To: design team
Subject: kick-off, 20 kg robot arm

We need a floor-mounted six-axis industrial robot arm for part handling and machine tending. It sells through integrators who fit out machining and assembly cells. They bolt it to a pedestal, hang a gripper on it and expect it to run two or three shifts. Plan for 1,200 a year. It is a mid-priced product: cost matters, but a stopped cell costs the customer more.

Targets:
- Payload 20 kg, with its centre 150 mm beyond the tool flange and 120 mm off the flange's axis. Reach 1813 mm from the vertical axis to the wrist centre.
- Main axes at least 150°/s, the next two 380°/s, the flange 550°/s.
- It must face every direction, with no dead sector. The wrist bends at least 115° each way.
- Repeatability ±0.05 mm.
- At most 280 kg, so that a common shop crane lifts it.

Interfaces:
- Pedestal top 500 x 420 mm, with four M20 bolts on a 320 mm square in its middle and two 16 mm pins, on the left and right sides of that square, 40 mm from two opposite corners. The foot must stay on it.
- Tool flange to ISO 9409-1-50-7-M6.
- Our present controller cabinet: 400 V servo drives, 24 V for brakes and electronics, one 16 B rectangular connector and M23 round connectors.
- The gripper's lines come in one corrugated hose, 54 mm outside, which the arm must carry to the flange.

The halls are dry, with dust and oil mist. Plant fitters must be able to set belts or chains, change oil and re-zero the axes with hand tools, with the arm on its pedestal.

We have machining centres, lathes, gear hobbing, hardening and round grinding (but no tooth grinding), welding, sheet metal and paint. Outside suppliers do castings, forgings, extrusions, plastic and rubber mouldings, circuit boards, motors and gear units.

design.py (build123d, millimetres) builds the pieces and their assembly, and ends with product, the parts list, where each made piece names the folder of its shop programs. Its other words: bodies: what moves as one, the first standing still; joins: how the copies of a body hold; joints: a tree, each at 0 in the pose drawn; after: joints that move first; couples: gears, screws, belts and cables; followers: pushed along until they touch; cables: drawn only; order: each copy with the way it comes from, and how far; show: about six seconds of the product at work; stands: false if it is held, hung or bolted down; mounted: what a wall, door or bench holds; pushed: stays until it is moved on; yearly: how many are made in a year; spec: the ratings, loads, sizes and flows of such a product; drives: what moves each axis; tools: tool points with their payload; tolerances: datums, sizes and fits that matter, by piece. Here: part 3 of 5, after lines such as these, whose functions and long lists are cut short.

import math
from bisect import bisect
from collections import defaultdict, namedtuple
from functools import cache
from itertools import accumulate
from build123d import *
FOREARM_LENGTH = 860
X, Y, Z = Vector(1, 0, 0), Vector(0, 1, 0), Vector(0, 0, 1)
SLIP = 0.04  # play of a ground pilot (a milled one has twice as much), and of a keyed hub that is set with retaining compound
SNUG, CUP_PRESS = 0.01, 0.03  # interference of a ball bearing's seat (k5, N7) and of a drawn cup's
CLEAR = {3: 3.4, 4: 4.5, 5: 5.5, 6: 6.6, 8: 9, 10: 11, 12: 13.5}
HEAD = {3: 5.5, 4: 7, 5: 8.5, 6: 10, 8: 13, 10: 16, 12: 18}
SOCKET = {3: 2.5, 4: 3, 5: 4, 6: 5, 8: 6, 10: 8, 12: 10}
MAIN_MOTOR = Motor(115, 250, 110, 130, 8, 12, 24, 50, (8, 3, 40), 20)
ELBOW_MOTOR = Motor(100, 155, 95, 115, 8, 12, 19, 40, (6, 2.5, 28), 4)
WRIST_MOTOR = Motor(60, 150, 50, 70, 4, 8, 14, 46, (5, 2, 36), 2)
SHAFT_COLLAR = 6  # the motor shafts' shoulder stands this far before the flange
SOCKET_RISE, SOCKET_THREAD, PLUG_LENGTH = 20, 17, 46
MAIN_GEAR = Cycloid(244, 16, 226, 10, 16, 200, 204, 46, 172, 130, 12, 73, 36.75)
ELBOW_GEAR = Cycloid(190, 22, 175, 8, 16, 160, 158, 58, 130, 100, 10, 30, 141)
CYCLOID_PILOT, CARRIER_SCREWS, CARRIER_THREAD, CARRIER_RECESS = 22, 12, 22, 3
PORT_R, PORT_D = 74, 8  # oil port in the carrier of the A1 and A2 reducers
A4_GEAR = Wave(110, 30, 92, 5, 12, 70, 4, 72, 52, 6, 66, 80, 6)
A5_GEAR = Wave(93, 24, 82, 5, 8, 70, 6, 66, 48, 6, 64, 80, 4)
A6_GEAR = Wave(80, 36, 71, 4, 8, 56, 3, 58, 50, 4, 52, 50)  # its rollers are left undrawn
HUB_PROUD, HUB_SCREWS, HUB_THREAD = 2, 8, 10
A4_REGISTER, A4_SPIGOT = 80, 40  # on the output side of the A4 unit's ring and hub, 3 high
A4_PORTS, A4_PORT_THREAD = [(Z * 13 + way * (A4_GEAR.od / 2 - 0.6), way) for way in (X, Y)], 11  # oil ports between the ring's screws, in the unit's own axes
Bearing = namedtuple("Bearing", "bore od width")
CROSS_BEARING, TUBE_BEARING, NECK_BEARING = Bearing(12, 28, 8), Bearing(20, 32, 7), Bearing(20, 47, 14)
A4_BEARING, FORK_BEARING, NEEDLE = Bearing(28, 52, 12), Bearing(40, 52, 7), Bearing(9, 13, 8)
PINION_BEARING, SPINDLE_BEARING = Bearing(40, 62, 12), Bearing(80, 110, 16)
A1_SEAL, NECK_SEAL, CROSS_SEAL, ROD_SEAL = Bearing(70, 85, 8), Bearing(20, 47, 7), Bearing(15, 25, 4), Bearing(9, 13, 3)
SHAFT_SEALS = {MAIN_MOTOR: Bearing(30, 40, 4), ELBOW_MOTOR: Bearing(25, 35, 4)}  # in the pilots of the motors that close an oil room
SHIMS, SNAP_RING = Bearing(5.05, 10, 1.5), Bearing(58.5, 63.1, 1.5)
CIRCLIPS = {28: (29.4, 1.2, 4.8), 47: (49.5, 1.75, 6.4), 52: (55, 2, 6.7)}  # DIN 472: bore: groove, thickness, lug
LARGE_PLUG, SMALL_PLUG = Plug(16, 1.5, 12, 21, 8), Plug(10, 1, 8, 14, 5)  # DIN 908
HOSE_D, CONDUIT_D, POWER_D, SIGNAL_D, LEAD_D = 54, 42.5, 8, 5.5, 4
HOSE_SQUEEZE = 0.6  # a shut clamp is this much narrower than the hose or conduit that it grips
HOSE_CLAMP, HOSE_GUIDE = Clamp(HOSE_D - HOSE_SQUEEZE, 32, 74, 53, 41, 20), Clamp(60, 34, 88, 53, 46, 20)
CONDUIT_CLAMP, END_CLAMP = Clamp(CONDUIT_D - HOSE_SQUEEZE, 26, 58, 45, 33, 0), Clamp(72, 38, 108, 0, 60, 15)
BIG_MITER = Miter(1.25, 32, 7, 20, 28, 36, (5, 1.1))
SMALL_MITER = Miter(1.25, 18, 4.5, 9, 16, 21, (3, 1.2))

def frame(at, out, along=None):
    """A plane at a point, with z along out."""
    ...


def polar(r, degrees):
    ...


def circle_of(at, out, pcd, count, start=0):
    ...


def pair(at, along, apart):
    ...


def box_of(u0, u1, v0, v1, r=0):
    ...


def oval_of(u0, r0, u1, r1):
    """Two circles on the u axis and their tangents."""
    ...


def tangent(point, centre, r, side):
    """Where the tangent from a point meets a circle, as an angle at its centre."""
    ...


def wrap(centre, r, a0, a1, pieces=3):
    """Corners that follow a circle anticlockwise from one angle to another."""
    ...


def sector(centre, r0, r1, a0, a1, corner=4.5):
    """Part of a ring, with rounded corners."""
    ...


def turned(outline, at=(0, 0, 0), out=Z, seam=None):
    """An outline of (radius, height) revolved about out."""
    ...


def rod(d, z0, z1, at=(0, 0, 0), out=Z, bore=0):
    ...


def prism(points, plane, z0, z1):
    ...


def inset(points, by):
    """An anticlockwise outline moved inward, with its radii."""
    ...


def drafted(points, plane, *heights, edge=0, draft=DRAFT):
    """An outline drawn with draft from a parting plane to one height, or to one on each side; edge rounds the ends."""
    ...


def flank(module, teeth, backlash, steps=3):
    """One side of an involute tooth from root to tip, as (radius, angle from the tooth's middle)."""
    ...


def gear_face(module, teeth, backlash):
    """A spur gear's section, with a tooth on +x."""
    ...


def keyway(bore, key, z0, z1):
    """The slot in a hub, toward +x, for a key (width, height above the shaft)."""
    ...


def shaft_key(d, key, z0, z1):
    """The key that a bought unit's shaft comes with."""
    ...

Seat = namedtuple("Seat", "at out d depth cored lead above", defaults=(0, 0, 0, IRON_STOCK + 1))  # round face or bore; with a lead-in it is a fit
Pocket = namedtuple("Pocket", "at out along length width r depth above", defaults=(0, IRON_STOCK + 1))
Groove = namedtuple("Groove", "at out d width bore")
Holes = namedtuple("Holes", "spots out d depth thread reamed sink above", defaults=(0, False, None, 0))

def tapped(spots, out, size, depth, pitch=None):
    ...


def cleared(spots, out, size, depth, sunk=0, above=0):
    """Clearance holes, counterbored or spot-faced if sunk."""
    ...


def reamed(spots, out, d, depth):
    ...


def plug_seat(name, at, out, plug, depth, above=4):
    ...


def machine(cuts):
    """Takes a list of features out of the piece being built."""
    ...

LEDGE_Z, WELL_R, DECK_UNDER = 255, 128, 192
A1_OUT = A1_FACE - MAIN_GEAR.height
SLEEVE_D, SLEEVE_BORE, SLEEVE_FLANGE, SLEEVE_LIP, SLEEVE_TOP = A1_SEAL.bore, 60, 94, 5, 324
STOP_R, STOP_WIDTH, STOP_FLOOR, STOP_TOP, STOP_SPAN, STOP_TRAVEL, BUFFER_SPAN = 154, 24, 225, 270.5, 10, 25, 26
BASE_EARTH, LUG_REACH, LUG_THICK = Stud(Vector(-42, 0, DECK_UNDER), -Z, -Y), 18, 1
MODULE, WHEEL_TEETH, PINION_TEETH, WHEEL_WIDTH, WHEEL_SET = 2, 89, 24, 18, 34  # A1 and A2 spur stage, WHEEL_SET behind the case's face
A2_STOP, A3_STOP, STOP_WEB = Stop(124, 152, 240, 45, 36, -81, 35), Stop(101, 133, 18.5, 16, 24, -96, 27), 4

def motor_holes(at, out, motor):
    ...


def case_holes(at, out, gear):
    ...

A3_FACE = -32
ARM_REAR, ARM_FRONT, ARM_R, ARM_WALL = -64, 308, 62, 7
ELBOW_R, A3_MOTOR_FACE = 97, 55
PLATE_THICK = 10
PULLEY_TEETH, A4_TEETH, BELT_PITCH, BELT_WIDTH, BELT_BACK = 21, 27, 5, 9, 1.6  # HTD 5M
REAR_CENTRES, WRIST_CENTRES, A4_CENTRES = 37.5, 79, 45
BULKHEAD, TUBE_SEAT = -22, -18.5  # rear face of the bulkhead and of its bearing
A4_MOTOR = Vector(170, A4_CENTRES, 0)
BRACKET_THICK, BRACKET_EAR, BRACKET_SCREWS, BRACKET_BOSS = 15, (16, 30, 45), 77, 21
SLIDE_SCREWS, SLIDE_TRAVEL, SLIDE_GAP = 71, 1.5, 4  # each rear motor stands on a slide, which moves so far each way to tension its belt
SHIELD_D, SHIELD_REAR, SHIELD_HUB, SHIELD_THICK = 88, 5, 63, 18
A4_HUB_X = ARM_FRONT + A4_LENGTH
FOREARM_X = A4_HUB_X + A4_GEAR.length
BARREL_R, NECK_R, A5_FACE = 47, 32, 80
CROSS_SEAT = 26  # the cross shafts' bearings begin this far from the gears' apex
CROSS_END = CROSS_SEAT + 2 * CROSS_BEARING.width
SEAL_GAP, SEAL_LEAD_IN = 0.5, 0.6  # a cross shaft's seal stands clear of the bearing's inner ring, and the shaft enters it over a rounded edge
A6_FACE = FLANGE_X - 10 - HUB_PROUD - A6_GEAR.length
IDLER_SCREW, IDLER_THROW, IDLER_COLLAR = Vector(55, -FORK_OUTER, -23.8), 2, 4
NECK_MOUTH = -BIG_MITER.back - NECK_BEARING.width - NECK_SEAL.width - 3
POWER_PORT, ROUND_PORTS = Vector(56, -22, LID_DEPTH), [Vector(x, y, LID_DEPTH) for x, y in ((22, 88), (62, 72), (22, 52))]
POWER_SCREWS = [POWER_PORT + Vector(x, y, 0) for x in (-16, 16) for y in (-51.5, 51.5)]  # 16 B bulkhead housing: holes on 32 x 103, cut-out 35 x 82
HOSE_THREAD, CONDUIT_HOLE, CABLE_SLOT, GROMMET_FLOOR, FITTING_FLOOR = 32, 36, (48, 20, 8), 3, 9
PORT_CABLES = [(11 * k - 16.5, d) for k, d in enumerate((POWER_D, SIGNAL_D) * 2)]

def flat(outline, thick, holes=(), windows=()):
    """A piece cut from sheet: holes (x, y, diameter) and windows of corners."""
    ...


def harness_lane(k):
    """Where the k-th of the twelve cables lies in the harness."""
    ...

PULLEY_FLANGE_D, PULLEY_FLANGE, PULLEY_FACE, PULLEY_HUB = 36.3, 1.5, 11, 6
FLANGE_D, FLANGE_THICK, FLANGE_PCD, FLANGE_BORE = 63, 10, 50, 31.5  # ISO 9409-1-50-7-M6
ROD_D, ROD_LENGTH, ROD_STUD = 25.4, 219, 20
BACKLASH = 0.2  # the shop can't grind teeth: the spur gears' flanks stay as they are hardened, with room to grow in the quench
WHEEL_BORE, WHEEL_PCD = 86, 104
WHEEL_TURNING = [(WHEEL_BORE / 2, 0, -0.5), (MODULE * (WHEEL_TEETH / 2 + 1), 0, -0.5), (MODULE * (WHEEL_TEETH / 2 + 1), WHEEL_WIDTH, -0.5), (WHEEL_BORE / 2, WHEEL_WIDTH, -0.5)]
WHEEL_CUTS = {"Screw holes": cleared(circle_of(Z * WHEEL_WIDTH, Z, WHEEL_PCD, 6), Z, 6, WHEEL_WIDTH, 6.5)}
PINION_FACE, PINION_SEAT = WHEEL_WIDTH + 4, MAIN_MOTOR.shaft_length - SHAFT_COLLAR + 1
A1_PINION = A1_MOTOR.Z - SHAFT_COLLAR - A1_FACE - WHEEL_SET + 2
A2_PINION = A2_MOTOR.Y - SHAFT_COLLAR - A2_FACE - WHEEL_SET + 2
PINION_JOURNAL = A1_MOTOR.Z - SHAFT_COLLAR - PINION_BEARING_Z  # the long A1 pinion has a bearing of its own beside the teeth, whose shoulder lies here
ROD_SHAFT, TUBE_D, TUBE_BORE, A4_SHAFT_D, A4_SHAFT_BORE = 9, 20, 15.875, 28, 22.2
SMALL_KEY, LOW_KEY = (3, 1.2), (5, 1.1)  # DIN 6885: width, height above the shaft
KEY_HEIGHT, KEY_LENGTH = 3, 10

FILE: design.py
def pinion_turning(length, journal=0):
    bore, tip, neck, seat = MAIN_MOTOR.shaft / 2 + 0.01, MODULE * (PINION_TEETH / 2 + 1), length - PINION_FACE, (PINION_BEARING.bore + SNUG) / 2
    start = journal - PINION_BEARING.width - 1
    hub = [(19.5, start - 2), (seat, start), (seat, journal), (21.3, journal), (21.3, neck)] if journal else [(19.5, neck)]
    return [(bore, 0, -0.5), (19.5, 0, -0.5), *hub, (tip, neck, -0.5), (tip, length, -0.5), (16, length, -0.5), (16, PINION_SEAT), (bore, PINION_SEAT)]


def gear(turning, module, teeth, z0, z1, key=None, cuts=None):
    """A turned blank with hobbed teeth from z0 to z1, and a keyway (bore, key, length) or holes."""
    with BuildPart() as piece:
        add(turned(turning))
        add(rod(module * (teeth + 4), z0, z1) - Solid.extrude(gear_face(module, teeth, BACKLASH / 2).translate(Z * z0), Z * (z1 - z0)), mode=Mode.SUBTRACT)
        if key:
            add(keyway(key[0], key[1], 0, key[2]), mode=Mode.SUBTRACT)
        machine(cuts or {})
    return piece.part


def make_wheel():
    return gear(WHEEL_TURNING, MODULE, WHEEL_TEETH, 0, WHEEL_WIDTH, cuts=WHEEL_CUTS)


def make_a1_pinion():
    return gear(pinion_turning(A1_PINION, PINION_JOURNAL), MODULE, PINION_TEETH, A1_PINION - PINION_FACE, A1_PINION, (MAIN_MOTOR.shaft, MAIN_MOTOR.key, PINION_SEAT))


def make_a2_pinion():
    return gear(pinion_turning(A2_PINION), MODULE, PINION_TEETH, A2_PINION - PINION_FACE, A2_PINION, (MAIN_MOTOR.shaft, MAIN_MOTOR.key, PINION_SEAT))


GROOVE_D, GROOVE_DEPTH, TOOTH_TIP = 3.2, 2.2, 0.4
PULLEY_LENGTH = PULLEY_HUB + PULLEY_FLANGE + PULLEY_FACE
Pulley = namedtuple("Pulley", "bore hub key teeth flange", defaults=(PULLEY_TEETH, PULLEY_FLANGE_D))
SHAFT_PULLEY, MOTOR_PULLEY, TUBE_PULLEY = Pulley(ROD_SHAFT, 16, SMALL_KEY), Pulley(WRIST_MOTOR.shaft, 24, WRIST_MOTOR.key), Pulley(TUBE_D, 27, LOW_KEY)
A4_MOTOR_PULLEY = Pulley(WRIST_MOTOR.shaft, 24, WRIST_MOTOR.key, A4_TEETH, 45.8)
A4_SHAFT_PULLEY = A4_MOTOR_PULLEY._replace(bore=A4_SHAFT_D, hub=36, key=LOW_KEY)


def tip_radius(teeth):
    return teeth * BELT_PITCH / math.tau - 0.57


def pulley_turning(pulley):
    r, face, tip = (pulley.bore + SLIP) / 2, PULLEY_HUB + PULLEY_FLANGE, tip_radius(pulley.teeth)
    return [(r, 0, -0.3), (pulley.hub / 2, 0, -0.3), (pulley.hub / 2, PULLEY_HUB), (pulley.flange / 2, PULLEY_HUB), (pulley.flange / 2, face), (tip, face), (tip, PULLEY_LENGTH, -0.3), (r, PULLEY_LENGTH, -0.3)]


def pulley_groove(teeth):
    """One groove on +x, with the rounded tips beside it."""
    tip, half = tip_radius(teeth), GROOVE_D / 2
    mouth, land = math.sqrt(tip**2 - half**2), polar(tip, 180 / teeth)
    side = [(tip + 2, land[1]), land, (mouth, half, TOOTH_TIP), (tip - GROOVE_DEPTH, half, half)]
    return [*side, *((u, -v, *r) for u, v, *r in side[::-1])]


def toothed_pulley(pulley):
    with BuildPart() as piece:
        add(turned(pulley_turning(pulley)))
        with PolarLocations(0, pulley.teeth, 180 / pulley.teeth):
            add(prism(pulley_groove(pulley.teeth), Plane.XY, PULLEY_LENGTH - PULLEY_FACE, PULLEY_LENGTH), mode=Mode.SUBTRACT)
        add(keyway(pulley.bore, pulley.key, 0, PULLEY_LENGTH), mode=Mode.SUBTRACT)
    return piece.part


def make_a4_motor_pulley():
    return toothed_pulley(A4_MOTOR_PULLEY)


def make_a4_shaft_pulley():
    return toothed_pulley(A4_SHAFT_PULLEY)


def make_shaft_pulley():
    return toothed_pulley(SHAFT_PULLEY)


def make_motor_pulley():
    return toothed_pulley(MOTOR_PULLEY)


def make_tube_pulley():
    return toothed_pulley(TUBE_PULLEY)


def key_seat(d, key, z, through=0):
    return Pocket(Vector(d / 2, 0, z), X, Z, KEY_LENGTH, key[0], key[0] / 2, KEY_HEIGHT - key[1] + through, 1)


def shaft(turning, cuts):
    with BuildPart() as piece:
        add(turned(turning))
        machine(cuts)
    return piece.part


# The nested shafts run forward along z from their rear ends, which lie at these places in the arm.
ROD_REAR = ARM_REAR + 6.5
TUBE_REAR = ROD_REAR + PULLEY_LENGTH + 1.1
A4_SHAFT_REAR = A4_MOTOR.X + BRACKET_THICK + 3.5
MITER_TIP = 9.5  # the small gears' shafts end this far from the apex
ROD_LONG = FOREARM_LENGTH - MITER_TIP - ROD_REAR
TUBE_LONG = FOREARM_LENGTH - SMALL_MITER.back - 1.1 - TUBE_REAR
A4_SHAFT_LONG = A4_HUB_X + 13 - A4_SHAFT_REAR
CROSS_LONG = CROSS_END + PULLEY_LENGTH - 0.2
LEAD_IN = 0.4
ROD_TURNING = [(0, 0), (ROD_SHAFT / 2, 0, -LEAD_IN), (ROD_SHAFT / 2, ROD_LONG, -LEAD_IN), (0, ROD_LONG)]
SHIELD_LIP = SHIELD_THICK - A4_BEARING.width - 4
# The A5 tube is located by its front bearing alone; the outer rings of the other two float in their seats.
MIDDLE_SEAT, A4_SEAT = FOREARM_X + A4_GEAR.pilot_length + 0.5 - TUBE_REAR, ARM_FRONT - SHIELD_REAR + SHIELD_LIP - A4_SHAFT_REAR
SEAL_TRACK = FOREARM_LENGTH + NECK_MOUTH - 2 - TUBE_REAR
# Diameter and end of each ground length: the hollow shafts are eased behind their seats, so that the bearings slide along to them.
TUBE_STEPS = [(TUBE_D - SLIP, TUBE_SEAT + TUBE_BEARING.width + 1 - TUBE_REAR), (TUBE_D - 0.2, MIDDLE_SEAT - 2), (TUBE_D + SNUG, MIDDLE_SEAT + TUBE_BEARING.width + 2),
              (TUBE_D - 0.2, SEAL_TRACK), (TUBE_D + SNUG, TUBE_LONG)]
A4_SHAFT_STEPS = [(A4_SHAFT_D - SLIP, A4_SEAT - 1), (A4_SHAFT_D + SNUG, A4_SEAT + A4_BEARING.width + 1), (A4_SHAFT_D - SLIP, A4_SHAFT_LONG)]
CROSS_TURNING = [(0, MITER_TIP), (ROD_SHAFT / 2, MITER_TIP, -0.4), (ROD_SHAFT / 2, SMALL_MITER.back), (CROSS_SEAL.bore / 2, SMALL_MITER.back, SEAL_LEAD_IN), (CROSS_SEAL.bore / 2, CROSS_SEAT, -0.5),
                 ((CROSS_BEARING.bore + SNUG) / 2, CROSS_SEAT), ((CROSS_BEARING.bore + SNUG) / 2, CROSS_END - 0.2, -0.4), (ROD_SHAFT / 2, CROSS_END - 0.2), (ROD_SHAFT / 2, CROSS_LONG, -0.4), (0, CROSS_LONG)]
# The A6 rod runs in six needle bearings: a pair at each end holds the overhung pulley or gear square, and two between them keep the rod from whirling
# Their bushes are set in the tube with retaining compound.
BUSH_LONG, END_BUSH_SEAT, STEADY_BUSH_D, NEEDLE_SPAN = 16, 16, 15.7, 48
END_BUSH_LONG = NEEDLE_SPAN + NEEDLE.width + 1 + ROD_SEAL.width
STEADY_BUSHES = [round((TUBE_LONG - NEEDLE.width) * k / 3) for k in (1, 2)]
END_BUSH_TURNING, STEADY_BUSH_TURNING = (box_of((NEEDLE.od - CUP_PRESS) / 2, d / 2, 0, length, -0.3) for d, length in ((END_BUSH_SEAT - SLIP, END_BUSH_LONG), (STEADY_BUSH_D, BUSH_LONG)))
ROD_CUTS = {"Rear key seat": key_seat(ROD_SHAFT, SMALL_KEY, 12), "Front key seat": key_seat(ROD_SHAFT, SMALL_KEY, ROD_LONG - 6), "End thread": tapped([Vector()], -Z, 3, 7.5)}
TUBE_CUTS = {"Rear key seat": key_seat(TUBE_D, LOW_KEY, 10, 0.7), "Front key seat": key_seat(TUBE_D, LOW_KEY, TUBE_LONG - 7, 0.7),
             "Compound holes": Holes([Vector(TUBE_D / 2, 0, z + BUSH_LONG / 2) for z in STEADY_BUSHES], X, 2, 3, above=1),
             "Rear bush seat": Seat(Vector(), -Z, END_BUSH_SEAT, END_BUSH_LONG, above=0), "Front bush seat": Seat(Z * TUBE_LONG, Z, END_BUSH_SEAT, END_BUSH_LONG, above=0)}
A4_SHAFT_CUTS = {"Rear key seat": key_seat(A4_SHAFT_D, LOW_KEY, 9), "Front key seat": key_seat(A4_SHAFT_D, LOW_KEY, A4_SHAFT_LONG - 7)}
CROSS_CUTS = {"Gear key seat": key_seat(ROD_SHAFT, SMALL_KEY, MITER_TIP + 5.75), "Pulley key seat": key_seat(ROD_SHAFT, SMALL_KEY, CROSS_END + 7), "End thread": tapped([Z * CROSS_LONG], Z, 3, 7.5)}
STUD_D, STUD_FLATS, STUD_LONG = 15, 13, IDLER_COLLAR + CROSS_BEARING.width + 0.2
STUD_TURNING = [(0, 0), (STUD_D / 2, 0, -0.3), (STUD_D / 2, IDLER_COLLAR), ((CROSS_BEARING.bore + SNUG) / 2, IDLER_COLLAR), ((CROSS_BEARING.bore + SNUG) / 2, STUD_LONG, -0.3), (0, STUD_LONG)]
STUD_CUTS = {"Screw hole": cleared([X * IDLER_THROW], -Z, 5, STUD_LONG), **{f"Flat {k + 1}": Pocket(p, -Z, X, 20, 6.4, 3.2, 3.3, 0.5) for k, p in enumerate(pair(Vector(), Y, STUD_FLATS + 6.4))}}
SHIELD_TURNING = [(22.5, 0), (SHIELD_D / 2 - SLIP, 0, -0.5), (SHIELD_D / 2 - SLIP, 2 * SHIELD_REAR, -0.5), (SHIELD_HUB / 2, 2 * SHIELD_REAR), (SHIELD_HUB / 2, SHIELD_THICK, -0.5),
                  ((A4_BEARING.od - SNUG) / 2, SHIELD_THICK, -0.5), ((A4_BEARING.od - SNUG) / 2, SHIELD_LIP), (22.5, SHIELD_LIP)]
SHIELD_CUTS = {"Circlip groove": Groove(Z * (SHIELD_LIP + A4_BEARING.width), Z, CIRCLIPS[A4_BEARING.od][0], 2.15, A4_BEARING.od)}
SLEEVE_LONG = SLEEVE_TOP - A1_OUT + SLEEVE_LIP
# A bushing's barb catches behind the base's deck, in the chamfer of the sleeve; the one at the sleeve's top catches in a groove as far down.
BUSHING_GRIP, BUSHING_BARB = A1_OUT - SLEEVE_LIP - DECK_UNDER, 0.4
SLEEVE_CUTS = {"Bushing groove": Groove(Z * (SLEEVE_LONG - BUSHING_GRIP - 2.15), Z, SLEEVE_BORE + 1.2, 2.15, SLEEVE_BORE)}
SLEEVE_TURNING = [(SLEEVE_BORE / 2, 0, -1.5), (SLEEVE_FLANGE / 2 - 0.1, 0, -0.5), (SLEEVE_FLANGE / 2 - 0.1, SLEEVE_LIP), (SLEEVE_D / 2, SLEEVE_LIP), (SLEEVE_D / 2, SLEEVE_LONG, -1.5), (SLEEVE_BORE / 2, SLEEVE_LONG, -0.5)]
FLANGE_TURNING = box_of(FLANGE_BORE / 2, FLANGE_D / 2 - 0.01, 0, FLANGE_THICK, -0.5)
FLANGE_SPOTS = circle_of(Z * FLANGE_THICK, Z, FLANGE_PCD, 8, 90)
FLANGE_CUTS = {
    "Tool threads": tapped(FLANGE_SPOTS[1:], Z, 6, FLANGE_THICK + 2.5),
    "Pin hole": reamed(FLANGE_SPOTS[:1], Z, 6, FLANGE_THICK + 1),
    "Screw holes": cleared(circle_of(Z * FLANGE_THICK, Z, A6_GEAR.hub_pcd, HUB_SCREWS, 22.5), Z, A6_GEAR.hub_screw, FLANGE_THICK, 4.5),
}
HOLDER_ROD_TURNING = [(0, -ROD_STUD), (6, -ROD_STUD, -1), (6, -3), (4.7, -3), (4.7, 0), (ROD_D / 2, 0), (ROD_D / 2, ROD_LENGTH, -1.5), (0, ROD_LENGTH)]
OUTLET_END, JAW_BORE, JAW_SEAT = 92, 62, 3
OUTLET_TURNING = [(JAW_BORE / 2, -22, -1), (END_CLAMP.bore / 2, -22, -2), (END_CLAMP.bore / 2, 30, 6), (30, 42), (30, 60, -1.5), (26.5, 60), (26.5, 70, -1.5), (21.5, 70), (21.5, OUTLET_END, -2),
                  (0, OUTLET_END), (0, 48), (12, 48), (12, 46), (HOSE_D / 2 + 0.5, 30), (HOSE_D / 2 + 0.5, JAW_SEAT), (JAW_BORE / 2, JAW_SEAT)]
OUTLET_GROOVE, OUTLET_NECK = Groove(Z * (JAW_SEAT - 20), -Z, SNAP_RING.od + 0.1, SNAP_RING.width + 0.1, JAW_BORE), (40, 80, 85)
OUTLET_CUTS = {"Line holes": Holes(circle_of(Z * OUTLET_END, Z, 24, 4, 30), Z, 12, 54)}


def lengths(steps):
    """Each ground length as (diameter, start, end)."""
    return [(d, start, end) for (d, end), (_, start) in zip(steps, [(0, 0), *steps])]


def stepped_tube(bore, steps):
    outside = [(d / 2, z, -LEAD_IN * (z in (0, steps[-1][1]))) for d, *ends in lengths(steps) for z in ends]
    return [(bore / 2, 0), *outside, (bore / 2, steps[-1][1])]


def make_rod_shaft():
    return shaft(ROD_TURNING, ROD_CUTS)


def make_tube_shaft():
    return shaft(stepped_tube(TUBE_BORE, TUBE_STEPS), TUBE_CUTS)


def make_a4_shaft():
    return shaft(stepped_tube(A4_SHAFT_BORE, A4_SHAFT_STEPS), A4_SHAFT_CUTS)


def make_cross_shaft():
    return shaft(CROSS_TURNING, CROSS_CUTS)


def make_steady_bush():
    return shaft(STEADY_BUSH_TURNING, {})


def make_end_bush():
    return shaft(END_BUSH_TURNING, {})


def make_idler_stud():
    return shaft(STUD_TURNING, STUD_CUTS)


def make_shield():
    return shaft(SHIELD_TURNING, SHIELD_CUTS)


def make_sleeve():
    return shaft(SLEEVE_TURNING, SLEEVE_CUTS)


def make_tool_flange():
    return shaft(FLANGE_TURNING, FLANGE_CUTS)


def make_holder_rod():
    return shaft(HOLDER_ROD_TURNING, {})


def make_outlet():
    with BuildPart() as outlet:
        add(shaft(OUTLET_TURNING, {**OUTLET_CUTS, "Snap ring groove": OUTLET_GROOVE}))
        add(rod(JAW_BORE, *OUTLET_NECK[1:], bore=OUTLET_NECK[0]), mode=Mode.SUBTRACT)
    return outlet.part


# ---------------------------------------------------------------- Moulded hose clamps: the hose runs along x, the mould opens along z
SHELL, LUG_HEIGHT, LUG_R = 3, 14, 7
RING_R, RING_WIDTH, RING_SCREWS = 34, 26, 63
UPPER = (box_of(-100, 100, -100, 100), Plane.XY, 0, 100)


def clamp_core(clamp):
    """What the mould's core forms in a cap: the bore and the screw holes."""
    return [rod(clamp.bore, -clamp.width, clamp.width, out=X) & prism(*UPPER), *(turned([(0, 0), (3.45, 0), (3.3, LUG_HEIGHT), (0, LUG_HEIGHT)], p) for p in pair(Vector(), Y, clamp.screws))]


def clamp_cap(clamp):
    r, w, lean = clamp.bore / 2 + SHELL, clamp.width / 2, 0.06 * (clamp.rib - clamp.bore / 2)
    with BuildPart() as cap:
        add(turned([(0, -w), (r - SHELL, -w), (clamp.rib, lean - w, 0.6), (clamp.rib, SHELL - w, 0.6), (r, SHELL + lean - w), (r, w - SHELL - lean), (clamp.rib, w - SHELL, 0.6), (clamp.rib, w - lean, 0.6), (r - SHELL, w), (0, w)],
                   out=X, seam=-Z) & prism(*UPPER))
        for way, p in zip((-1, 1), pair(Vector(), Y, clamp.screws)):
            add(turned([(0, 0), (LUG_R, 0), (LUG_R - 0.4, LUG_HEIGHT), (0, LUG_HEIGHT)], p))
            add(drafted(box_of(1 - w, w - 1, *sorted((way * (r - 2), p.Y + way * (LUG_R + 1))), 2), Plane.XY, SHELL))
        if clamp.ear:  # two ribs run out into the ear by which the cap is lifted
            tip = clamp.screws / 2 + clamp.ear
            add([drafted(box_of(x - SHELL / 2, x + SHELL / 2, r - 2, tip, 0.6), Plane.XY, LUG_HEIGHT) for x in (SHELL - w, w - SHELL)])
            add(drafted(box_of(1 - w, w - 1, clamp.screws / 2, tip + 0.5, 2), Plane.XY, SHELL))
        add(clamp_core(clamp), mode=Mode.SUBTRACT)
    return cap.part


def saddle_outline(clamp):
    return box_of(-clamp.width / 2, clamp.width / 2, -clamp.screws / 2 - LUG_R - 2, clamp.screws / 2 + LUG_R + 2, 6)


def saddle_core(clamp):
    """The hollow under a saddle, which stands on z = 0, with the screw holes."""
    top = clamp.height
    with BuildPart() as core:
        add(drafted(inset(saddle_outline(clamp), SHELL), Plane.XY, top - SHELL, draft=1))
        add(rod(clamp.bore + 2 * SHELL, -clamp.width, clamp.width, Z * clamp.height, X), mode=Mode.SUBTRACT)
        for p in pair(Vector(), Y, clamp.screws):
            add(turned([(0, 0), (6.4, 0), (7, top), (0, top)], p), mode=Mode.SUBTRACT)
            add(turned([(0, 0), (3.8, 0), (3.3, top), (0, top)], p))
    return core.part


def clamp_saddle(clamp):
    with BuildPart() as saddle:
        add(drafted(saddle_outline(clamp), Plane.XY, clamp.height, draft=1))
        add(rod(clamp.bore, -clamp.width, clamp.width, Z * clamp.height, X), mode=Mode.SUBTRACT)
        add(saddle_core(clamp), mode=Mode.SUBTRACT)
    return saddle.part


@cache
def make_hose_cap():
    return clamp_cap(HOSE_CLAMP)


@cache
def make_conduit_cap():
    return clamp_cap(CONDUIT_CLAMP)


def make_guide_cap():
    return clamp_cap(HOSE_GUIDE)


def make_guide_saddle():
    return clamp_saddle(HOSE_GUIDE)


def make_end_cap():
    return clamp_cap(END_CLAMP)

@cache
def make_hose_saddle():
    return clamp_saddle(HOSE_CLAMP)


@cache
def make_conduit_saddle():
    return clamp_saddle(CONDUIT_CLAMP)


RING_LUG, RING_BORE = 7, HOSE_D - HOSE_SQUEEZE  # the rings' two lips are screwed down into the hose's corrugation, which is drawn smooth


def ring_core():
    w, r = RING_WIDTH / 2, RING_BORE / 2
    clear, pilot = pair(Vector(), Y, RING_SCREWS)
    hollow = turned([(0, -w - 1), (r, -w - 1), (r, 2.5 - w), (r + 1, 3.5 - w), (RING_R - 2, 0, 22), (r + 1, w - 3.5), (r, w - 2.5), (r, w + 1), (0, w + 1)], out=X, seam=-Z)
    bosses = [turned([(0, 0), (4.1, 0), (4.6, RING_R), (0, RING_R)], p) for p in (clear, pilot)]
    return [(hollow & prism(*UPPER)) - bosses, rod(3.2, 0, RING_LUG, clear), rod(2.2, 0, RING_LUG, pilot)]


@cache
def make_ring_half():
    w, r = RING_WIDTH / 2, RING_BORE / 2
    with BuildPart() as half:
        add(turned([(0, -w), (r, -w), (r + 2.5, 0.2 - w, 1), (RING_R + 1.5, 0, 24), (r + 2.5, w - 0.2, 1), (r, w), (0, w)], out=X, seam=-Z) & prism(*UPPER))
        add([turned([(0, 0), (4.2, 0), (4, RING_LUG), (0, RING_LUG)], p) for p in pair(Vector(), Y, RING_SCREWS)])
        add(ring_core(), mode=Mode.SUBTRACT)
        add(turned([(0, RING_LUG), (3, RING_LUG), (3.5, RING_R), (0, RING_R)], Y * (-RING_SCREWS / 2)), mode=Mode.SUBTRACT)  # room for the screw's head
    return half.part


# ---------------------------------------------------------------- Rubber buffers, 90 Shore A: each stands on z = 0, with its axis' centre on -x
def buffer_block(inner, outer, span, height, corner):
    return drafted(sector((-(inner + outer) / 2, 0), inner, outer, -span, span, corner), Plane.XY, height, draft=1)


def buffer_core(stop):
    """The slot for the blade, and the hole for the screw."""
    return [prism(box_of(-30, 30, -stop.blade / 2, stop.blade / 2), Plane.XY, 0, stop.height - STOP_WEB), rod(CLEAR[6], 0, stop.height)]


def saddle_buffer(stop):
    with BuildPart() as buffer:
        add(buffer_block(stop.inner, stop.outer, stop.span, stop.height, 4))
        add(buffer_core(stop), mode=Mode.SUBTRACT)
    return buffer.part


def make_a1_buffer():
    with BuildPart() as buffer:
        add(buffer_block(STOP_R - STOP_WIDTH / 2, STOP_R + STOP_WIDTH / 2, BUFFER_SPAN, LEDGE_Z - STOP_FLOOR, 8))
    return buffer.part


def make_a2_buffer():
    return saddle_buffer(A2_STOP)


def make_a3_buffer():
    return saddle_buffer(A3_STOP)


# ---------------------------------------------------------------- Standard parts
@cache
def make_screw(size, length):
    """ISO 4762."""
    tip, head = min(0.12 * size, 0.6), HEAD[size] / 2
    with BuildPart() as screw:
        add(turned([(0, -length), (size / 2, -length, -tip), (size / 2, 0), (head, 0), (head, size, -0.095 * size), (0, size)]))
        with BuildSketch(Plane.XY.offset(size)):
            RegularPolygon(SOCKET[size] / 2, 6, major_radius=False)
        extrude(amount=-0.55 * size, mode=Mode.SUBTRACT)
    return screw.part


def make_tapping_screw():
    return turned([(0, -13), (1.45, -13, -0.4), (1.45, 0), (2.8, 0), (2.8, 2.4, 1.2), (0, 2.4)])


def make_dowel(d, length):
    return turned([(0, 0), (d / 2, 0, -0.1 * d), (d / 2, length, -0.1 * d), (0, length)])


def make_washer(bore, od, thick):
    return rod(od, 0, thick, bore=bore)


def make_key(key):
    """About the shaft's surface, along z."""
    return prism(box_of(-key[0] / 2, key[0] / 2, -KEY_LENGTH / 2, KEY_LENGTH / 2, key[0] / 2), Plane.YZ, key[1] - KEY_HEIGHT, key[1])


def raceway(b, play):
    """The face between a bearing's rings; the balls are drawn as a band of the outer ring that runs in the inner one"""
    r, low, high = b.bore / 2 + 0.16 * (b.od - b.bore) + play, 0.3 * b.width + play / 2, 0.7 * b.width - play / 2
    floor = r - 0.08 * (b.od - b.bore)
    return [(r, 0), (r, low), (floor, low), (floor, high), (r, high), (r, b.width)]


def make_inner_ring(b):
    return turned([(b.bore / 2, 0), *raceway(b, 0), (b.bore / 2, b.width)])


def make_outer_ring(b):
    return turned([(b.od / 2, 0, -0.3), (b.od / 2, b.width, -0.3), *raceway(b, 0.2)[::-1]])


def make_circlip(bore):
    groove, thick, lug = CIRCLIPS[bore]
    r = (groove - 0.1) / 2
    eyes = pair(X * math.sqrt((r - lug / 2 - 0.2) ** 2 - (lug / 2 + 2) ** 2), Y, lug + 4)
    with BuildPart() as clip:
        add(rod(2 * r, 0, thick, bore=bore * 0.9))
        add([rod(lug - 0.4, 0, thick, p) for p in eyes])
        add([prism(box_of(0, bore, -2.5, 2.5), Plane.XY, -1, 3), *(rod(2, 0, thick, p) for p in eyes)], mode=Mode.SUBTRACT)
    return clip.part


def make_snap_ring():
    return make_bush(SNAP_RING) - prism(box_of(0, SNAP_RING.od, -5, 5), Plane.XY, -1, 3)


def make_oring(bore, cord):
    return Solid.make_torus((bore + cord) / 2, cord / 2)


HOSE_PATH = [Vector(p) for p in ((120, 0, 0), (390, 25, 4), (590, 52, 48))]  # from the middle of the guide


def make_conduit_grommet(conduit, hole):
    """About the wall's outer face; the ribs in its socket, which hold the corrugation, are left off"""
    r, R = hole / 2, conduit / 2
    return turned([(r - 2, -5.5), (r + 2, -5.5, -1), (r + 2, -3.5), (r, -3.5), (r, 0), (R + 2, 0), (R + 2, 18, 0.8), (R, 18), (R, GROMMET_FLOOR), (r - 2, GROMMET_FLOOR)])


def make_cable_grommet():
    """About the middle of the wall."""
    slot = box_of(-CABLE_SLOT[0] / 2, CABLE_SLOT[0] / 2, -CABLE_SLOT[1] / 2, CABLE_SLOT[1] / 2, CABLE_SLOT[2])
    with BuildPart() as grommet:
        add(prism(slot, Plane.XY, -4, 4))
        add([prism(inset(slot, -2), Plane.XY, z, z + 2) for z in (-4, 2)])
        add([rod(d, -5, 5, X * x) for x, d in PORT_CABLES], mode=Mode.SUBTRACT)
    return grommet.part


def make_hose_fitting():
    """About the wall's outer face; the claws in its socket, which lock into the corrugation, are left off"""
    r, R = HOSE_THREAD / 2, HOSE_D / 2
    return turned([(r - 3, -11), (r, -11, -0.8), (r, 0), (r + 4, 0), (r + 4, 3), (R + 4, 6), (R + 4, 38, -1), (R, 38), (R, FITTING_FLOOR), (r - 3, FITTING_FLOOR)])


def make_cable_bushing():
    """Its flange stands on z = 0; the slit closes as the barb passes the hole."""
    r, barb, catch = SLEEVE_BORE / 2 - 0.1, SLEEVE_BORE / 2 + BUSHING_BARB, -BUSHING_GRIP - 0.1
    with BuildPart() as bushing:
        add(turned([(r - 1.5, catch - 1.9, 0.5), (r - 0.4, catch - 1.9), (barb, catch - 0.3), (barb, catch), (r, catch), (r, 0), (r + 3, 0), (r + 3, 2, 0.8), (r - 1.5, 2, 3)]))
        add(prism(box_of(0, SLEEVE_BORE, -1.5, 1.5), Plane.XY, catch - 3, 3), mode=Mode.SUBTRACT)
    return bushing.part


def make_slide_seal():
    """As sold; the slides squeeze it to their gap."""
    return prism(box_of(0, 1.4 * SLIDE_GAP, -43, 43), Plane.XY, 0, PLATE_THICK)


def make_harness_insert():
    """It lies along x in a conduit clamp, which squeezes it onto the cables."""
    r, w = CONDUIT_CLAMP.bore / 2 + 0.5, CONDUIT_CLAMP.width / 2
    with BuildPart() as insert:
        add(turned([(0, -w - 3), (r + 2, -w - 3), (r + 2, -w), (r, -w), (r, w), (r + 2, w), (r + 2, w + 3), (0, w + 3)], out=X))
        add([rod(SIGNAL_D if k % 2 else POWER_D, -w - 4, w + 4, (0, -(p := harness_lane(k)).Y, p.X), X) for k in range(12)], mode=Mode.SUBTRACT)
        add(rod(LEAD_D, -w - 4, w + 4, out=X), mode=Mode.SUBTRACT)
    return insert.part


def make_earth_lug():
    return flat([(-5, 5, 5), (-5, -4, 3), (-2.5, -7), (-2.5, -LUG_REACH), (2.5, -LUG_REACH), (2.5, -7), (5, -4, 3), (5, 5, 5)], LUG_THICK, [(0, 0, 5.3)])


def make_bush(b):
    return rod(b.od, 0, b.width, bore=b.bore)


def make_lip_seal(seal, oversize=0.2):
    """Its back lies on z = 0, and its open side faces the oil at +z; the lip is drawn free."""
    r, R, width, wall = seal.bore / 2, (seal.od + oversize) / 2, seal.width, min((seal.od - seal.bore) / 10, 1.5)
    return turned([(r, 0), (R, 0), (R, width), (R - wall, width), (R - wall, 1.2 * wall), (r + wall, 1.2 * wall), (r + wall, 0.75 * width), (r - 0.6 * wall, 0.75 * width)])


def make_oil_plug(size):
    with BuildPart() as plug:
        add(turned([(0, -size.length), (size.size / 2, -size.length, -size.pitch / 2), (size.size / 2, 0), (size.head / 2, 0), (size.head / 2, 3, -0.5), (0, 3)]))
        with BuildSketch(Plane.XY.offset(3)):
            RegularPolygon(size.socket / 2, 6, major_radius=False)
        extrude(amount=-size.socket, mode=Mode.SUBTRACT)
    return plug.part


def make_breather():
    with BuildPart() as breather:
        add(turned([(0, -10), (LARGE_PLUG.size / 2, -10, -0.8), (LARGE_PLUG.size / 2, 0), (9, 0), (9, 12, 2), (0, 12)]))
        with BuildSketch():
            RegularPolygon(9.5, 6, major_radius=False)
        extrude(amount=6)
    return breather.part


def make_gauge():
    return turned([(0, -14), (1.2, -13), (1.2, -12), (4, -12, -0.5), (4, 0), (6.5, 0), (6.5, 9, -1), (0, 9)])


def make_miter(miter):
    """A straight bevel gear of 45 degrees with its apex at the origin and a tooth on +x."""
    m, pitch, s = miter.module, miter.module * miter.teeth / 2, math.sqrt(0.5)
    side = [((pitch + (h := r - pitch / s) * s) / (pitch - h * s), a / s) for r, a in flank(m, miter.teeth / s, 0.08, 4)]
    rim = [polar(slope * miter.back, 360 * k / miter.teeth + way * a) for k in range(miter.teeth) for way, run in ((-1, side), (1, side[::-1])) for slope, a in run]
    toe, heel, hole = pitch - miter.face * s, pitch + 1.6 * m * s, (miter.bore + SLIP) / 2
    with BuildPart() as gear:
        add(Solid.make_loft([Vertex(0, 0, 0), Wire.make_polygon([(x, y, miter.back) for x, y in rim])], ruled=True))
        add(turned([(hole, toe + 1.3 * m * s * toe / pitch), (toe - 1.3 * m * s * toe / pitch, toe + 1.3 * m * s * toe / pitch), (toe + 2, toe - 2), (pitch + 2, pitch - 2),
                    (2 * pitch - heel, heel), (miter.hub / 2, heel), (miter.hub / 2, miter.back), (hole, miter.back)]), mode=Mode.INTERSECT)
        add(keyway(miter.bore, miter.key, 0, miter.back), mode=Mode.SUBTRACT)
    return gear.part


def make_belt(centres, teeth=PULLEY_TEETH, idler=None):
    """Its back, lying on the tips of both pulleys, and dented where an idler presses on it."""
    def outline(by):
        r, dent, far = tip_radius(teeth) + by, CROSS_BEARING.od / 2 + BELT_BACK - by, (centres, 0)
        if not idler:
            return oval_of(0, r, centres, r)
        a, b = tangent(idler, (0, 0), r + dent, -1), tangent(idler, far, r + dent, 1)
        return [*wrap((0, 0), r, 90, a), *wrap(idler, dent, b + 180, a + 180, 1), *wrap(far, r, b, 90)]

    return prism(outline(BELT_BACK), Plane.XY, 0, BELT_WIDTH) - prism(outline(0), Plane.XY, -1, BELT_WIDTH + 1)


# ---------------------------------------------------------------- Connectors, about the panel's face
def make_power_socket():
    with BuildPart() as socket:
        add(prism(box_of(-22, 22, -57, 57, 5), Plane.XY, 0, 4))
        add(prism(box_of(-21.5, 21.5, -46, 46, 5), Plane.XY, 4, 28))
        add(prism(box_of(-16.5, 16.5, -39, 39, 4.5), Plane.XY, -14, 36))
        add([rod(CLEAR[4], 0, 4, p - POWER_PORT) for p in POWER_SCREWS], mode=Mode.SUBTRACT)
    return socket.part


def make_power_hood():
    with BuildPart() as hood:
        add(drafted(box_of(-21.5, 21.5, -46, 46, 10), Plane.XY.offset(28), 66, edge=8, draft=2))
        add(turned([(0, 0), (14, 0), (14, 26), (17, 26), (17, 52, -3), (0, 52)], (0, -22, 80), Vector(0, -1, 0.8).normalized()))
        add(prism(box_of(-16.5, 16.5, -39, 39, 4.5), Plane.XY, 27, 36), mode=Mode.SUBTRACT)
    return hood.part


def make_round_socket():
    return turned([(0, -14), (12.5, -14, -1), (12.5, 0), (15, 0), (15, 5), (11.5, 5), (11.5, 20, -1), (0, 20)])


def make_round_plug():
    return turned([(11.5, 6), (14, 6, -1), (14, 30, -1), (11.5, 30), (11.5, 52), (8, 56), (8, 68, -1), (0, 68), (0, 20), (11.5, 20)])


def make_motor_plug():
    r = SOCKET_THREAD / 2
    return turned([(r, 0), (10.5, 0, -0.8), (10.5, 16, -0.8), (9, 16), (9, 36), (7, 38), (7, PLUG_LENGTH, -0.8), (0, PLUG_LENGTH), (0, 8), (r, 8)])


# ---------------------------------------------------------------- Servo motors: the flange's face is z = 0, the shaft points to +z, the sockets stand on +y
def sockets(motor):
    """Where the power and the resolver plug sit; they point toward the flange."""
    return [Vector(s * max(motor.side / 5, 12.5), motor.side / 2 + SOCKET_RISE, 30 - motor.length) for s in (-1, 1)]


def motor_sizes(motor):
    """Radius of the stator's seat, of the rotor and of the bearings, and the places of the winding and the rear bearing."""
    return 0.41 * motor.side, 0.24 * motor.side, 0.27 * motor.side, -motor.flange - 10, -0.62 * motor.length


@cache
def make_motor_case(motor):
    half, notch = motor.side / 2, motor.pcd / math.sqrt(8) - HEAD[motor.screw] / 2 - 1
    seat, _, race, front, rear = motor_sizes(motor)
    shoulder = [(half, notch, 2), (notch, notch, 2), (notch, half, 2)] if motor.side > 80 else [(half, 0.2 * motor.side, 6), (0.2 * motor.side, half, 6)]
    section = [(c * u - s * v, s * u + c * v, r) for c, s in ((1, 0), (0, 1), (-1, 0), (0, -1)) for u, v, r in shoulder]
    with BuildPart() as case:
        add(prism(box_of(-half, half, -half, half, 0.07 * motor.side), Plane.XY, -motor.flange, 0))
        add(prism(section, Plane.XY, -motor.length, -motor.flange))
        for z in (rear, 42 - motor.length):  # seams of the brake's housing and the resolver's cover
            add(prism(box_of(-motor.side, motor.side, -motor.side, motor.side), Plane.XY, z - 1, z) - prism(inset(section, 0.6), Plane.XY, z - 1, z), mode=Mode.SUBTRACT)
        for p in circle_of(Z * -motor.length, Z, 0.9 * motor.side, 4, 45):
            add(turned([(0.012 * motor.side, 0), (0.035 * motor.side, 0), (0.035 * motor.side, 2, 1), (0.012 * motor.side, 2)], p, -Z))
        if motor is MAIN_MOTOR:  # terminal box behind the sockets
            add(prism(box_of(-36, 36, half - 14, half + 34, 3), Plane.XY, -motor.length - 12, 8 - motor.length))
        add(turned([(0, -motor.length - motor.knob), (0.19 * motor.side, -motor.length - motor.knob, -1), (0.2 * motor.side, -motor.length), (0, -motor.length)]))
        add(turned([(0, 0), (motor.pilot / 2 - 0.01, 0), (motor.pilot / 2 - 0.01, 3, -0.5), (0, 3)]))
        for p in sockets(motor):
            add(prism(box_of(p.X - 11, p.X + 11, p.Y - 11, p.Y + 11, 6), Plane.XY, p.Z - 24, p.Z - 1))
            add(prism(box_of(p.X - 6, p.X + 6, half - 6, p.Y), Plane.XY, p.Z - 22, p.Z - 4))
            add(rod(SOCKET_THREAD, -1, 8, p))
        add(turned([(0, 4), (motor.shaft / 2 + 3.3, 4), (motor.shaft / 2 + 3.3, -2), (race, -2), (race, front + 6), (seat, front + 6), (seat, rear - 2), (race, rear - 2), (race, rear - 12),
                    (seat - 2, rear - 12), (seat - 2, 4 - motor.length), (0, 4 - motor.length)]), mode=Mode.SUBTRACT)
        if seal := SHAFT_SEALS.get(motor):
            add(rod(seal.od, 3 - seal.width, 4), mode=Mode.SUBTRACT)
        add([rod(CLEAR[motor.screw], -motor.flange, 0, p) for p in motor_holes(Vector(), Z, motor)], mode=Mode.SUBTRACT)
    return case.part


def make_stator(motor):
    seat, rotor, _, front, rear = motor_sizes(motor)
    return turned([(rotor + 0.5, front - 8), (rotor + 3, front - 8), (rotor + 3, front + 2, 2), (seat - 3, front + 2, 2), (seat - 3, front - 8), (seat, front - 8),
                   (seat, rear + 12), (seat - 3, rear + 12), (seat - 3, rear + 2, 2), (rotor + 3, rear + 2, 2), (rotor + 3, rear + 12), (rotor + 0.5, rear + 12)])


def make_rotor(motor):
    """The shaft with its magnets, brake disc, resolver rotor and key."""
    seat, rotor, _, front, rear = motor_sizes(motor)
    r, journal, disc = motor.shaft / 2, motor.shaft / 2 + 3, 28 - motor.length
    end = [(4, motor.shaft_length), (4, motor.shaft_length - 19), (0, motor.shaft_length - 19)] if motor is MAIN_MOTOR else [(0, motor.shaft_length)]
    with BuildPart() as shaft:
        add(turned([(0, 7 - motor.length), (r, 7 - motor.length), (r, disc - 4), (seat - 6, disc - 4), (seat - 6, disc), (journal, disc), (journal, rear + 12), (rotor, rear + 12), (rotor, front - 8),
                    (journal, front - 8), (journal, SHAFT_COLLAR), (r, SHAFT_COLLAR), (r, motor.shaft_length, -0.5), *end]))
        add(shaft_key(motor.shaft, motor.key, motor.shaft_length - motor.key[2] - 1, motor.shaft_length - 1))
    return shaft.part


def make_motor_bearing(motor):
    return rod(2 * motor_sizes(motor)[2], 0, 10, bore=motor.shaft + 6.1)


def make_shaft_seal(motor):
    """Flush with the pilot, its open side to the oil."""
    return Pos(0, 0, 3 - SHAFT_SEALS[motor].width) * make_lip_seal(SHAFT_SEALS[motor], 0)


def make_brake(motor):
    seat, *_, rear = motor_sizes(motor)
    return rod(2 * seat - 4, 28.3 - motor.length, rear - 12, bore=motor.shaft + 9)


def make_resolver(motor):
    return rod(min(0.7 * motor.side, 52), 4 - motor.length, 20 - motor.length, bore=motor.shaft + 1)


# ---------------------------------------------------------------- Cycloidal reducers: the case's mounting face is z = 0, the carrier looks to +z
def cycloid_sizes(gear):
    """Radius of the bearings' seats, of the pin ring and of the cranks' circle, and where the discs end."""
    seat = gear.body / 2 - 11
    return seat, seat - 4, (seat + gear.bore / 2) / 2 - 2, gear.height - 24


@cache
def make_cycloid_case(gear):
    seat, pins, _, top = cycloid_sizes(gear)
    pilot, front, mouth = (gear.pilot - SLIP) / 2, gear.height - 4, WHEEL_BORE / 2 + 0.04 if gear is MAIN_GEAR else 17.05
    with BuildPart() as case:
        add(turned([(mouth, -CYCLOID_PILOT), (pilot, -CYCLOID_PILOT, -1), (pilot, -9), (pilot - 2.3, -9), (pilot - 2.3, -5), (pilot, -5), (pilot, 0), (gear.od / 2, 0), (gear.od / 2, gear.flange, -1),
                    (gear.body / 2, gear.flange), (gear.body / 2, front, -1), (gear.out / 2 + 9, front), (gear.out / 2 + 9, front - 8), (seat, front - 8), (seat, top), (pins, top), (pins, -2), (seat, -2),
                    (seat, 4 - CYCLOID_PILOT), (mouth, 4 - CYCLOID_PILOT)]))
        add([rod(CLEAR[gear.screw], 0, gear.flange, p) for p in case_holes(Vector(), Z, gear)], mode=Mode.SUBTRACT)
    return case.part


@cache
def make_carrier(gear):
    seat, _, cranks, top = cycloid_sizes(gear)
    r, out, race = gear.bore / 2, (gear.out - SLIP) / 2, seat - 10
    seal = [(45.5, gear.height), (45.5, gear.height - 2.3), (41.5, gear.height - 2.3), (41.5, gear.height), (r, gear.height)] if gear is MAIN_GEAR else [(0, gear.height), (0, top + 6), (r, top + 6)]
    with BuildPart() as carrier:
        add(turned([(r, top), (race, top), (race, top + 12), (out, top + 12), (out, gear.height, -0.5), *seal]))
        add(rod(2 * race, -16, -2, bore=2 * r))
        add([rod(22, -2, top, p) for p in circle_of(Vector(), Z, 2 * cranks, 3, 60)])
        add([rod(16, -16, top + 2, p) for p in circle_of(Vector(), Z, 2 * cranks, 3)], mode=Mode.SUBTRACT)
        add([rod(gear.out_screw, gear.height - CARRIER_THREAD, gear.height, p) for p in circle_of(Vector(), Z, gear.out_pcd, CARRIER_SCREWS, 15)], mode=Mode.SUBTRACT)
        if gear is MAIN_GEAR:
            add([rod(PORT_D, top, gear.height, Y * -PORT_R), rod(14, gear.height - 1.5, gear.height, Y * -PORT_R)], mode=Mode.SUBTRACT)
    return carrier.part


def make_cycloid_disc(gear):
    _, pins, cranks, top = cycloid_sizes(gear)
    thick = top / 2 + 0.6
    with BuildPart() as disc:
        add(rod(2 * pins - 3, 0, thick, X * 1.2, bore=gear.bore + 4))
        add([rod(22, 0, thick, p + X * 1.2) for p in circle_of(Vector(), Z, 2 * cranks, 3)] + [rod(27, 0, thick, p + X * 1.2) for p in circle_of(Vector(), Z, 2 * cranks, 3, 60)], mode=Mode.SUBTRACT)
    return disc.part


def make_crank(gear):
    top = cycloid_sizes(gear)[3]
    with BuildPart() as crank:
        add(rod(16, -16, top + 2))
        add([rod(22, z, z + top / 2 + 0.6, X * e) for z, e in ((-1.8, 1.2), (top / 2 - 0.8, -1.2))])
    return crank.part


def make_main_bearing(gear):
    seat = cycloid_sizes(gear)[0]
    return turned(box_of(seat - 9.95, seat, 0, 12, -0.6))


def make_output_seal(gear):
    return make_lip_seal(Bearing(gear.out - SLIP, gear.out + 18, 8), 0)


def make_wheel_hub():
    """The hollow input of the A1 and A2 reducers."""
    r = WHEEL_BORE / 2 - 0.01
    with BuildPart() as hub:
        add(turned([(37, -16.1), (37, -WHEEL_SET - 12), (r, -WHEEL_SET - 12, -0.5), (r, -WHEEL_SET), (60, -WHEEL_SET), (60, -23), (r, -23), (r, -17.9), (r + 5, -17.9), (r + 5, -16.1)]))
        add([rod(6, -WHEEL_SET, -23, p) for p in circle_of(Vector(), Z, WHEEL_PCD, 6)], mode=Mode.SUBTRACT)
    return hub.part


def make_input_shaft():
    """The input of the A3 reducer, which takes the motor's shaft."""
    end = A3_FACE - A3_MOTOR_FACE + SHAFT_COLLAR
    with BuildPart() as shaft:
        add(turned([(ELBOW_MOTOR.shaft / 2 + 0.01, end, -0.5), (17, end, -0.5), (17, -16.1), (14.9, -16.1), (14.9, 20), (0, 20), (0, end + 38), (ELBOW_MOTOR.shaft / 2 + 0.01, end + 38)]))
        add(keyway(ELBOW_MOTOR.shaft, ELBOW_MOTOR.key, end, end + 38), mode=Mode.SUBTRACT)
    return shaft.part


# ---------------------------------------------------------------- Strain wave units: the ring's mounting face is z = 0, the hub looks to +z
def ring_screws(wave):
    return cleared(case_holes(Z * wave.length, Z, wave), Z, wave.screw, wave.length, 0 if wave is A4_GEAR else wave.screw + 0.5)


def roller_track(wave, play=0):
    """The square room of the crossed rollers, between a vee in the ring and one in the hub."""
    r, z, half = wave.hub / 2, wave.length - HUB_THREAD / 2, (wave.roller + play) / math.sqrt(2)
    return turned([(r - half, z), (r, z - half), (r + half, z), (r, z + half)])


def make_wave_bearing(wave):
    """The crossed rollers that carry the axis' tilting moment, drawn as one band"""
    return roller_track(wave)


@cache
def make_wave_ring(wave):
    """The circular spline with the outer race of the cross-roller bearing, and the housing of the input's bearings."""
    pilot, cup, step = (wave.pilot - SLIP) / 2, wave.cup / 2 + 0.2, wave.length - HUB_THREAD
    nose = {A4_GEAR: [(13, -2), (13, -wave.pilot_length)], A5_GEAR: [(13.1, -2), (13.1, -40), (21, -40, -2), (21, -wave.pilot_length)], A6_GEAR: [(6.1, -0.5), (6.1, -wave.pilot_length)]}[wave]
    with BuildPart() as ring:
        add(turned([*nose, (pilot, -wave.pilot_length, -0.5), (pilot, 0), (wave.od / 2, 0), (wave.od / 2, wave.length, -0.5), (wave.hub / 2 + 0.1, wave.length), (wave.hub / 2 + 0.1, step - 2),
                    (cup + 1, step - 2), (cup + 1, 8), (cup, 8), (cup, nose[0][1])]))
        if wave is A4_GEAR:
            add(turned([(wave.hub / 2 + 0.1, wave.length), ((A4_REGISTER - SLIP) / 2, wave.length), ((A4_REGISTER - SLIP) / 2, wave.length + 3, -0.5), (wave.hub / 2 + 0.1, wave.length + 3)]))
            for spot, way in A4_PORTS:
                machine({**plug_seat("Oil port", spot, way, SMALL_PLUG, A4_PORT_THREAD), "Oil hole": Holes([spot], way, 6, 21)})
        else:
            add([rod(HEAD[wave.screw] + 0.4, -ring_screws(wave).sink[1], 0, p) for p in ring_screws(wave).spots], mode=Mode.SUBTRACT)
        add([rod(CLEAR[wave.screw], 0, wave.length, p) for p in case_holes(Vector(), Z, wave)], mode=Mode.SUBTRACT)
        if wave.roller:
            add(roller_track(wave), mode=Mode.SUBTRACT)
    return ring.part


@cache
def make_wave_hub(wave):
    """The inner race with its tapped face."""
    face, step = wave.length + HUB_PROUD, wave.length - HUB_THREAD
    middle = {A4_GEAR: [((A4_SPIGOT - SLIP) / 2, face), ((A4_SPIGOT - SLIP) / 2, face + 3, -0.5), (17.5, face + 3), (17.5, step)],
              A5_GEAR: [(11.98, face), (11.98, face + 3, -0.5), (0, face + 3), (0, step)], A6_GEAR: [(FLANGE_BORE / 2 - 0.02, face), (FLANGE_BORE / 2 - 0.02, face + 3, -0.5), (0, face + 3), (0, step)]}[wave]
    with BuildPart() as hub:
        add(turned([((wave.hub - SLIP) / 2, step), ((wave.hub - SLIP) / 2, face, -0.5), *middle]))
        add([rod(wave.hub_screw, face - HUB_THREAD, face, p) for p in circle_of(Vector(), Z, wave.hub_pcd, HUB_SCREWS, 22.5)], mode=Mode.SUBTRACT)
        if wave.roller:
            add(roller_track(wave, SLIP), mode=Mode.SUBTRACT)
    return hub.part


def make_flexspline(wave):
    r, step, bore = wave.cup / 2, wave.length - HUB_THREAD, 19 if wave is A4_GEAR else 8
    return turned([(r - 0.8, 0), (r, 0), (r, step), (bore, step), (bore, step - 1.5), (r - 0.8, step - 1.5)])


def make_wave_generator(wave):
    """With the input shaft: hollow for A4, with a keyed stub for the bevel gear of A5 and A6."""
    cam = [(wave.cup / 2 - 0.9, 0.5), (wave.cup / 2 - 0.9, 7.5)]
    with BuildPart() as generator:
        if wave is A4_GEAR:
            mouth, r = wave.length + HUB_PROUD, A4_SHAFT_D / 2
            add(turned([(A4_SHAFT_BORE / 2, 0.5), *cam, (17.4, 7.5), (17.4, mouth), (r, mouth, -0.5), (r, mouth - 16), (A4_SHAFT_BORE / 2, mouth - 16)]))
            add(keyway(A4_SHAFT_D, LOW_KEY, mouth - 16, mouth), mode=Mode.SUBTRACT)
        else:
            miter, apex, neck, tip = (BIG_MITER, -A5_FACE, 13, 20) if wave is A5_GEAR else (SMALL_MITER, WRIST_CENTRES - A6_FACE, 6, MITER_TIP)
            add(turned([(0, apex + tip), (miter.bore / 2, apex + tip, -0.4), (miter.bore / 2, apex + miter.back), (neck, apex + miter.back), (neck, 0.5), *cam, (0, 7.5)]))
            add(shaft_key(miter.bore, miter.key, apex + miter.back - KEY_LENGTH - 0.5, apex + miter.back - 0.5))
    return generator.part


# ---------------------------------------------------------------- Where everything goes, in the order of assembly
PLACES, BODIES, JOINS = defaultdict(list), defaultdict(list), []
MOTORS = {"Main motor": MAIN_MOTOR, "Elbow motor": ELBOW_MOTOR, "Wrist motor": WRIST_MOTOR}
CYCLOIDS = {"Main reducer": MAIN_GEAR, "Elbow reducer": ELBOW_GEAR}
WAVES = {"A4 reducer": A4_GEAR, "A5 reducer": A5_GEAR, "A6 reducer": A6_GEAR}


def at(point, out=Z, along=None):
    return frame(point, out, along).location


def up(place, z, turn=0):
    return place * Location((0, 0, z), (0, 0, turn))


def axis_of(place):
    return Plane(place).z_dir


def put(piece, body, *places):
    """Books copies of a piece on a body, and gives their names."""
    names = [f"{piece}-{len(PLACES[piece]) + k + 1}" for k in range(len(places))]
    PLACES[piece] += places
    BODIES[body] += names
    return names


def step(copies, way, travel):
    return {"put": copies, "from": tuple(way), "travel": travel}


def fit(piece, body, place, way, travel, joined_to=None, join="glue"):
    copies = put(piece, body, place)
    if joined_to:
        JOINS.append([*copies, joined_to, join])
    return step(copies, way, travel)


def led_in(piece, body, place, moves, glued_to):
    """A piece that reaches its place by straight moves, listed from there outward."""
    copies = put(piece, body, place)
    JOINS.append([*copies, glued_to, "glue"])
    return {"put": copies, "path": [tuple(move) for move in moves]}


def group(name, way, travel, *steps):
    return [{"group": name, "steps": list(steps)}, step([f"@{name}"], way, travel)]


def last(piece):
    return f"{piece}-{len(PLACES[piece])}"


def screws(size, length, body, places):
    return step(put(f"Screw M{size}x{length}", body, *places), axis_of(places[0]), length + 2)


def seats(spots, out, lift=0, origin=Pos()):
    return [origin * at(spot + out * lift, out) for spot in spots]
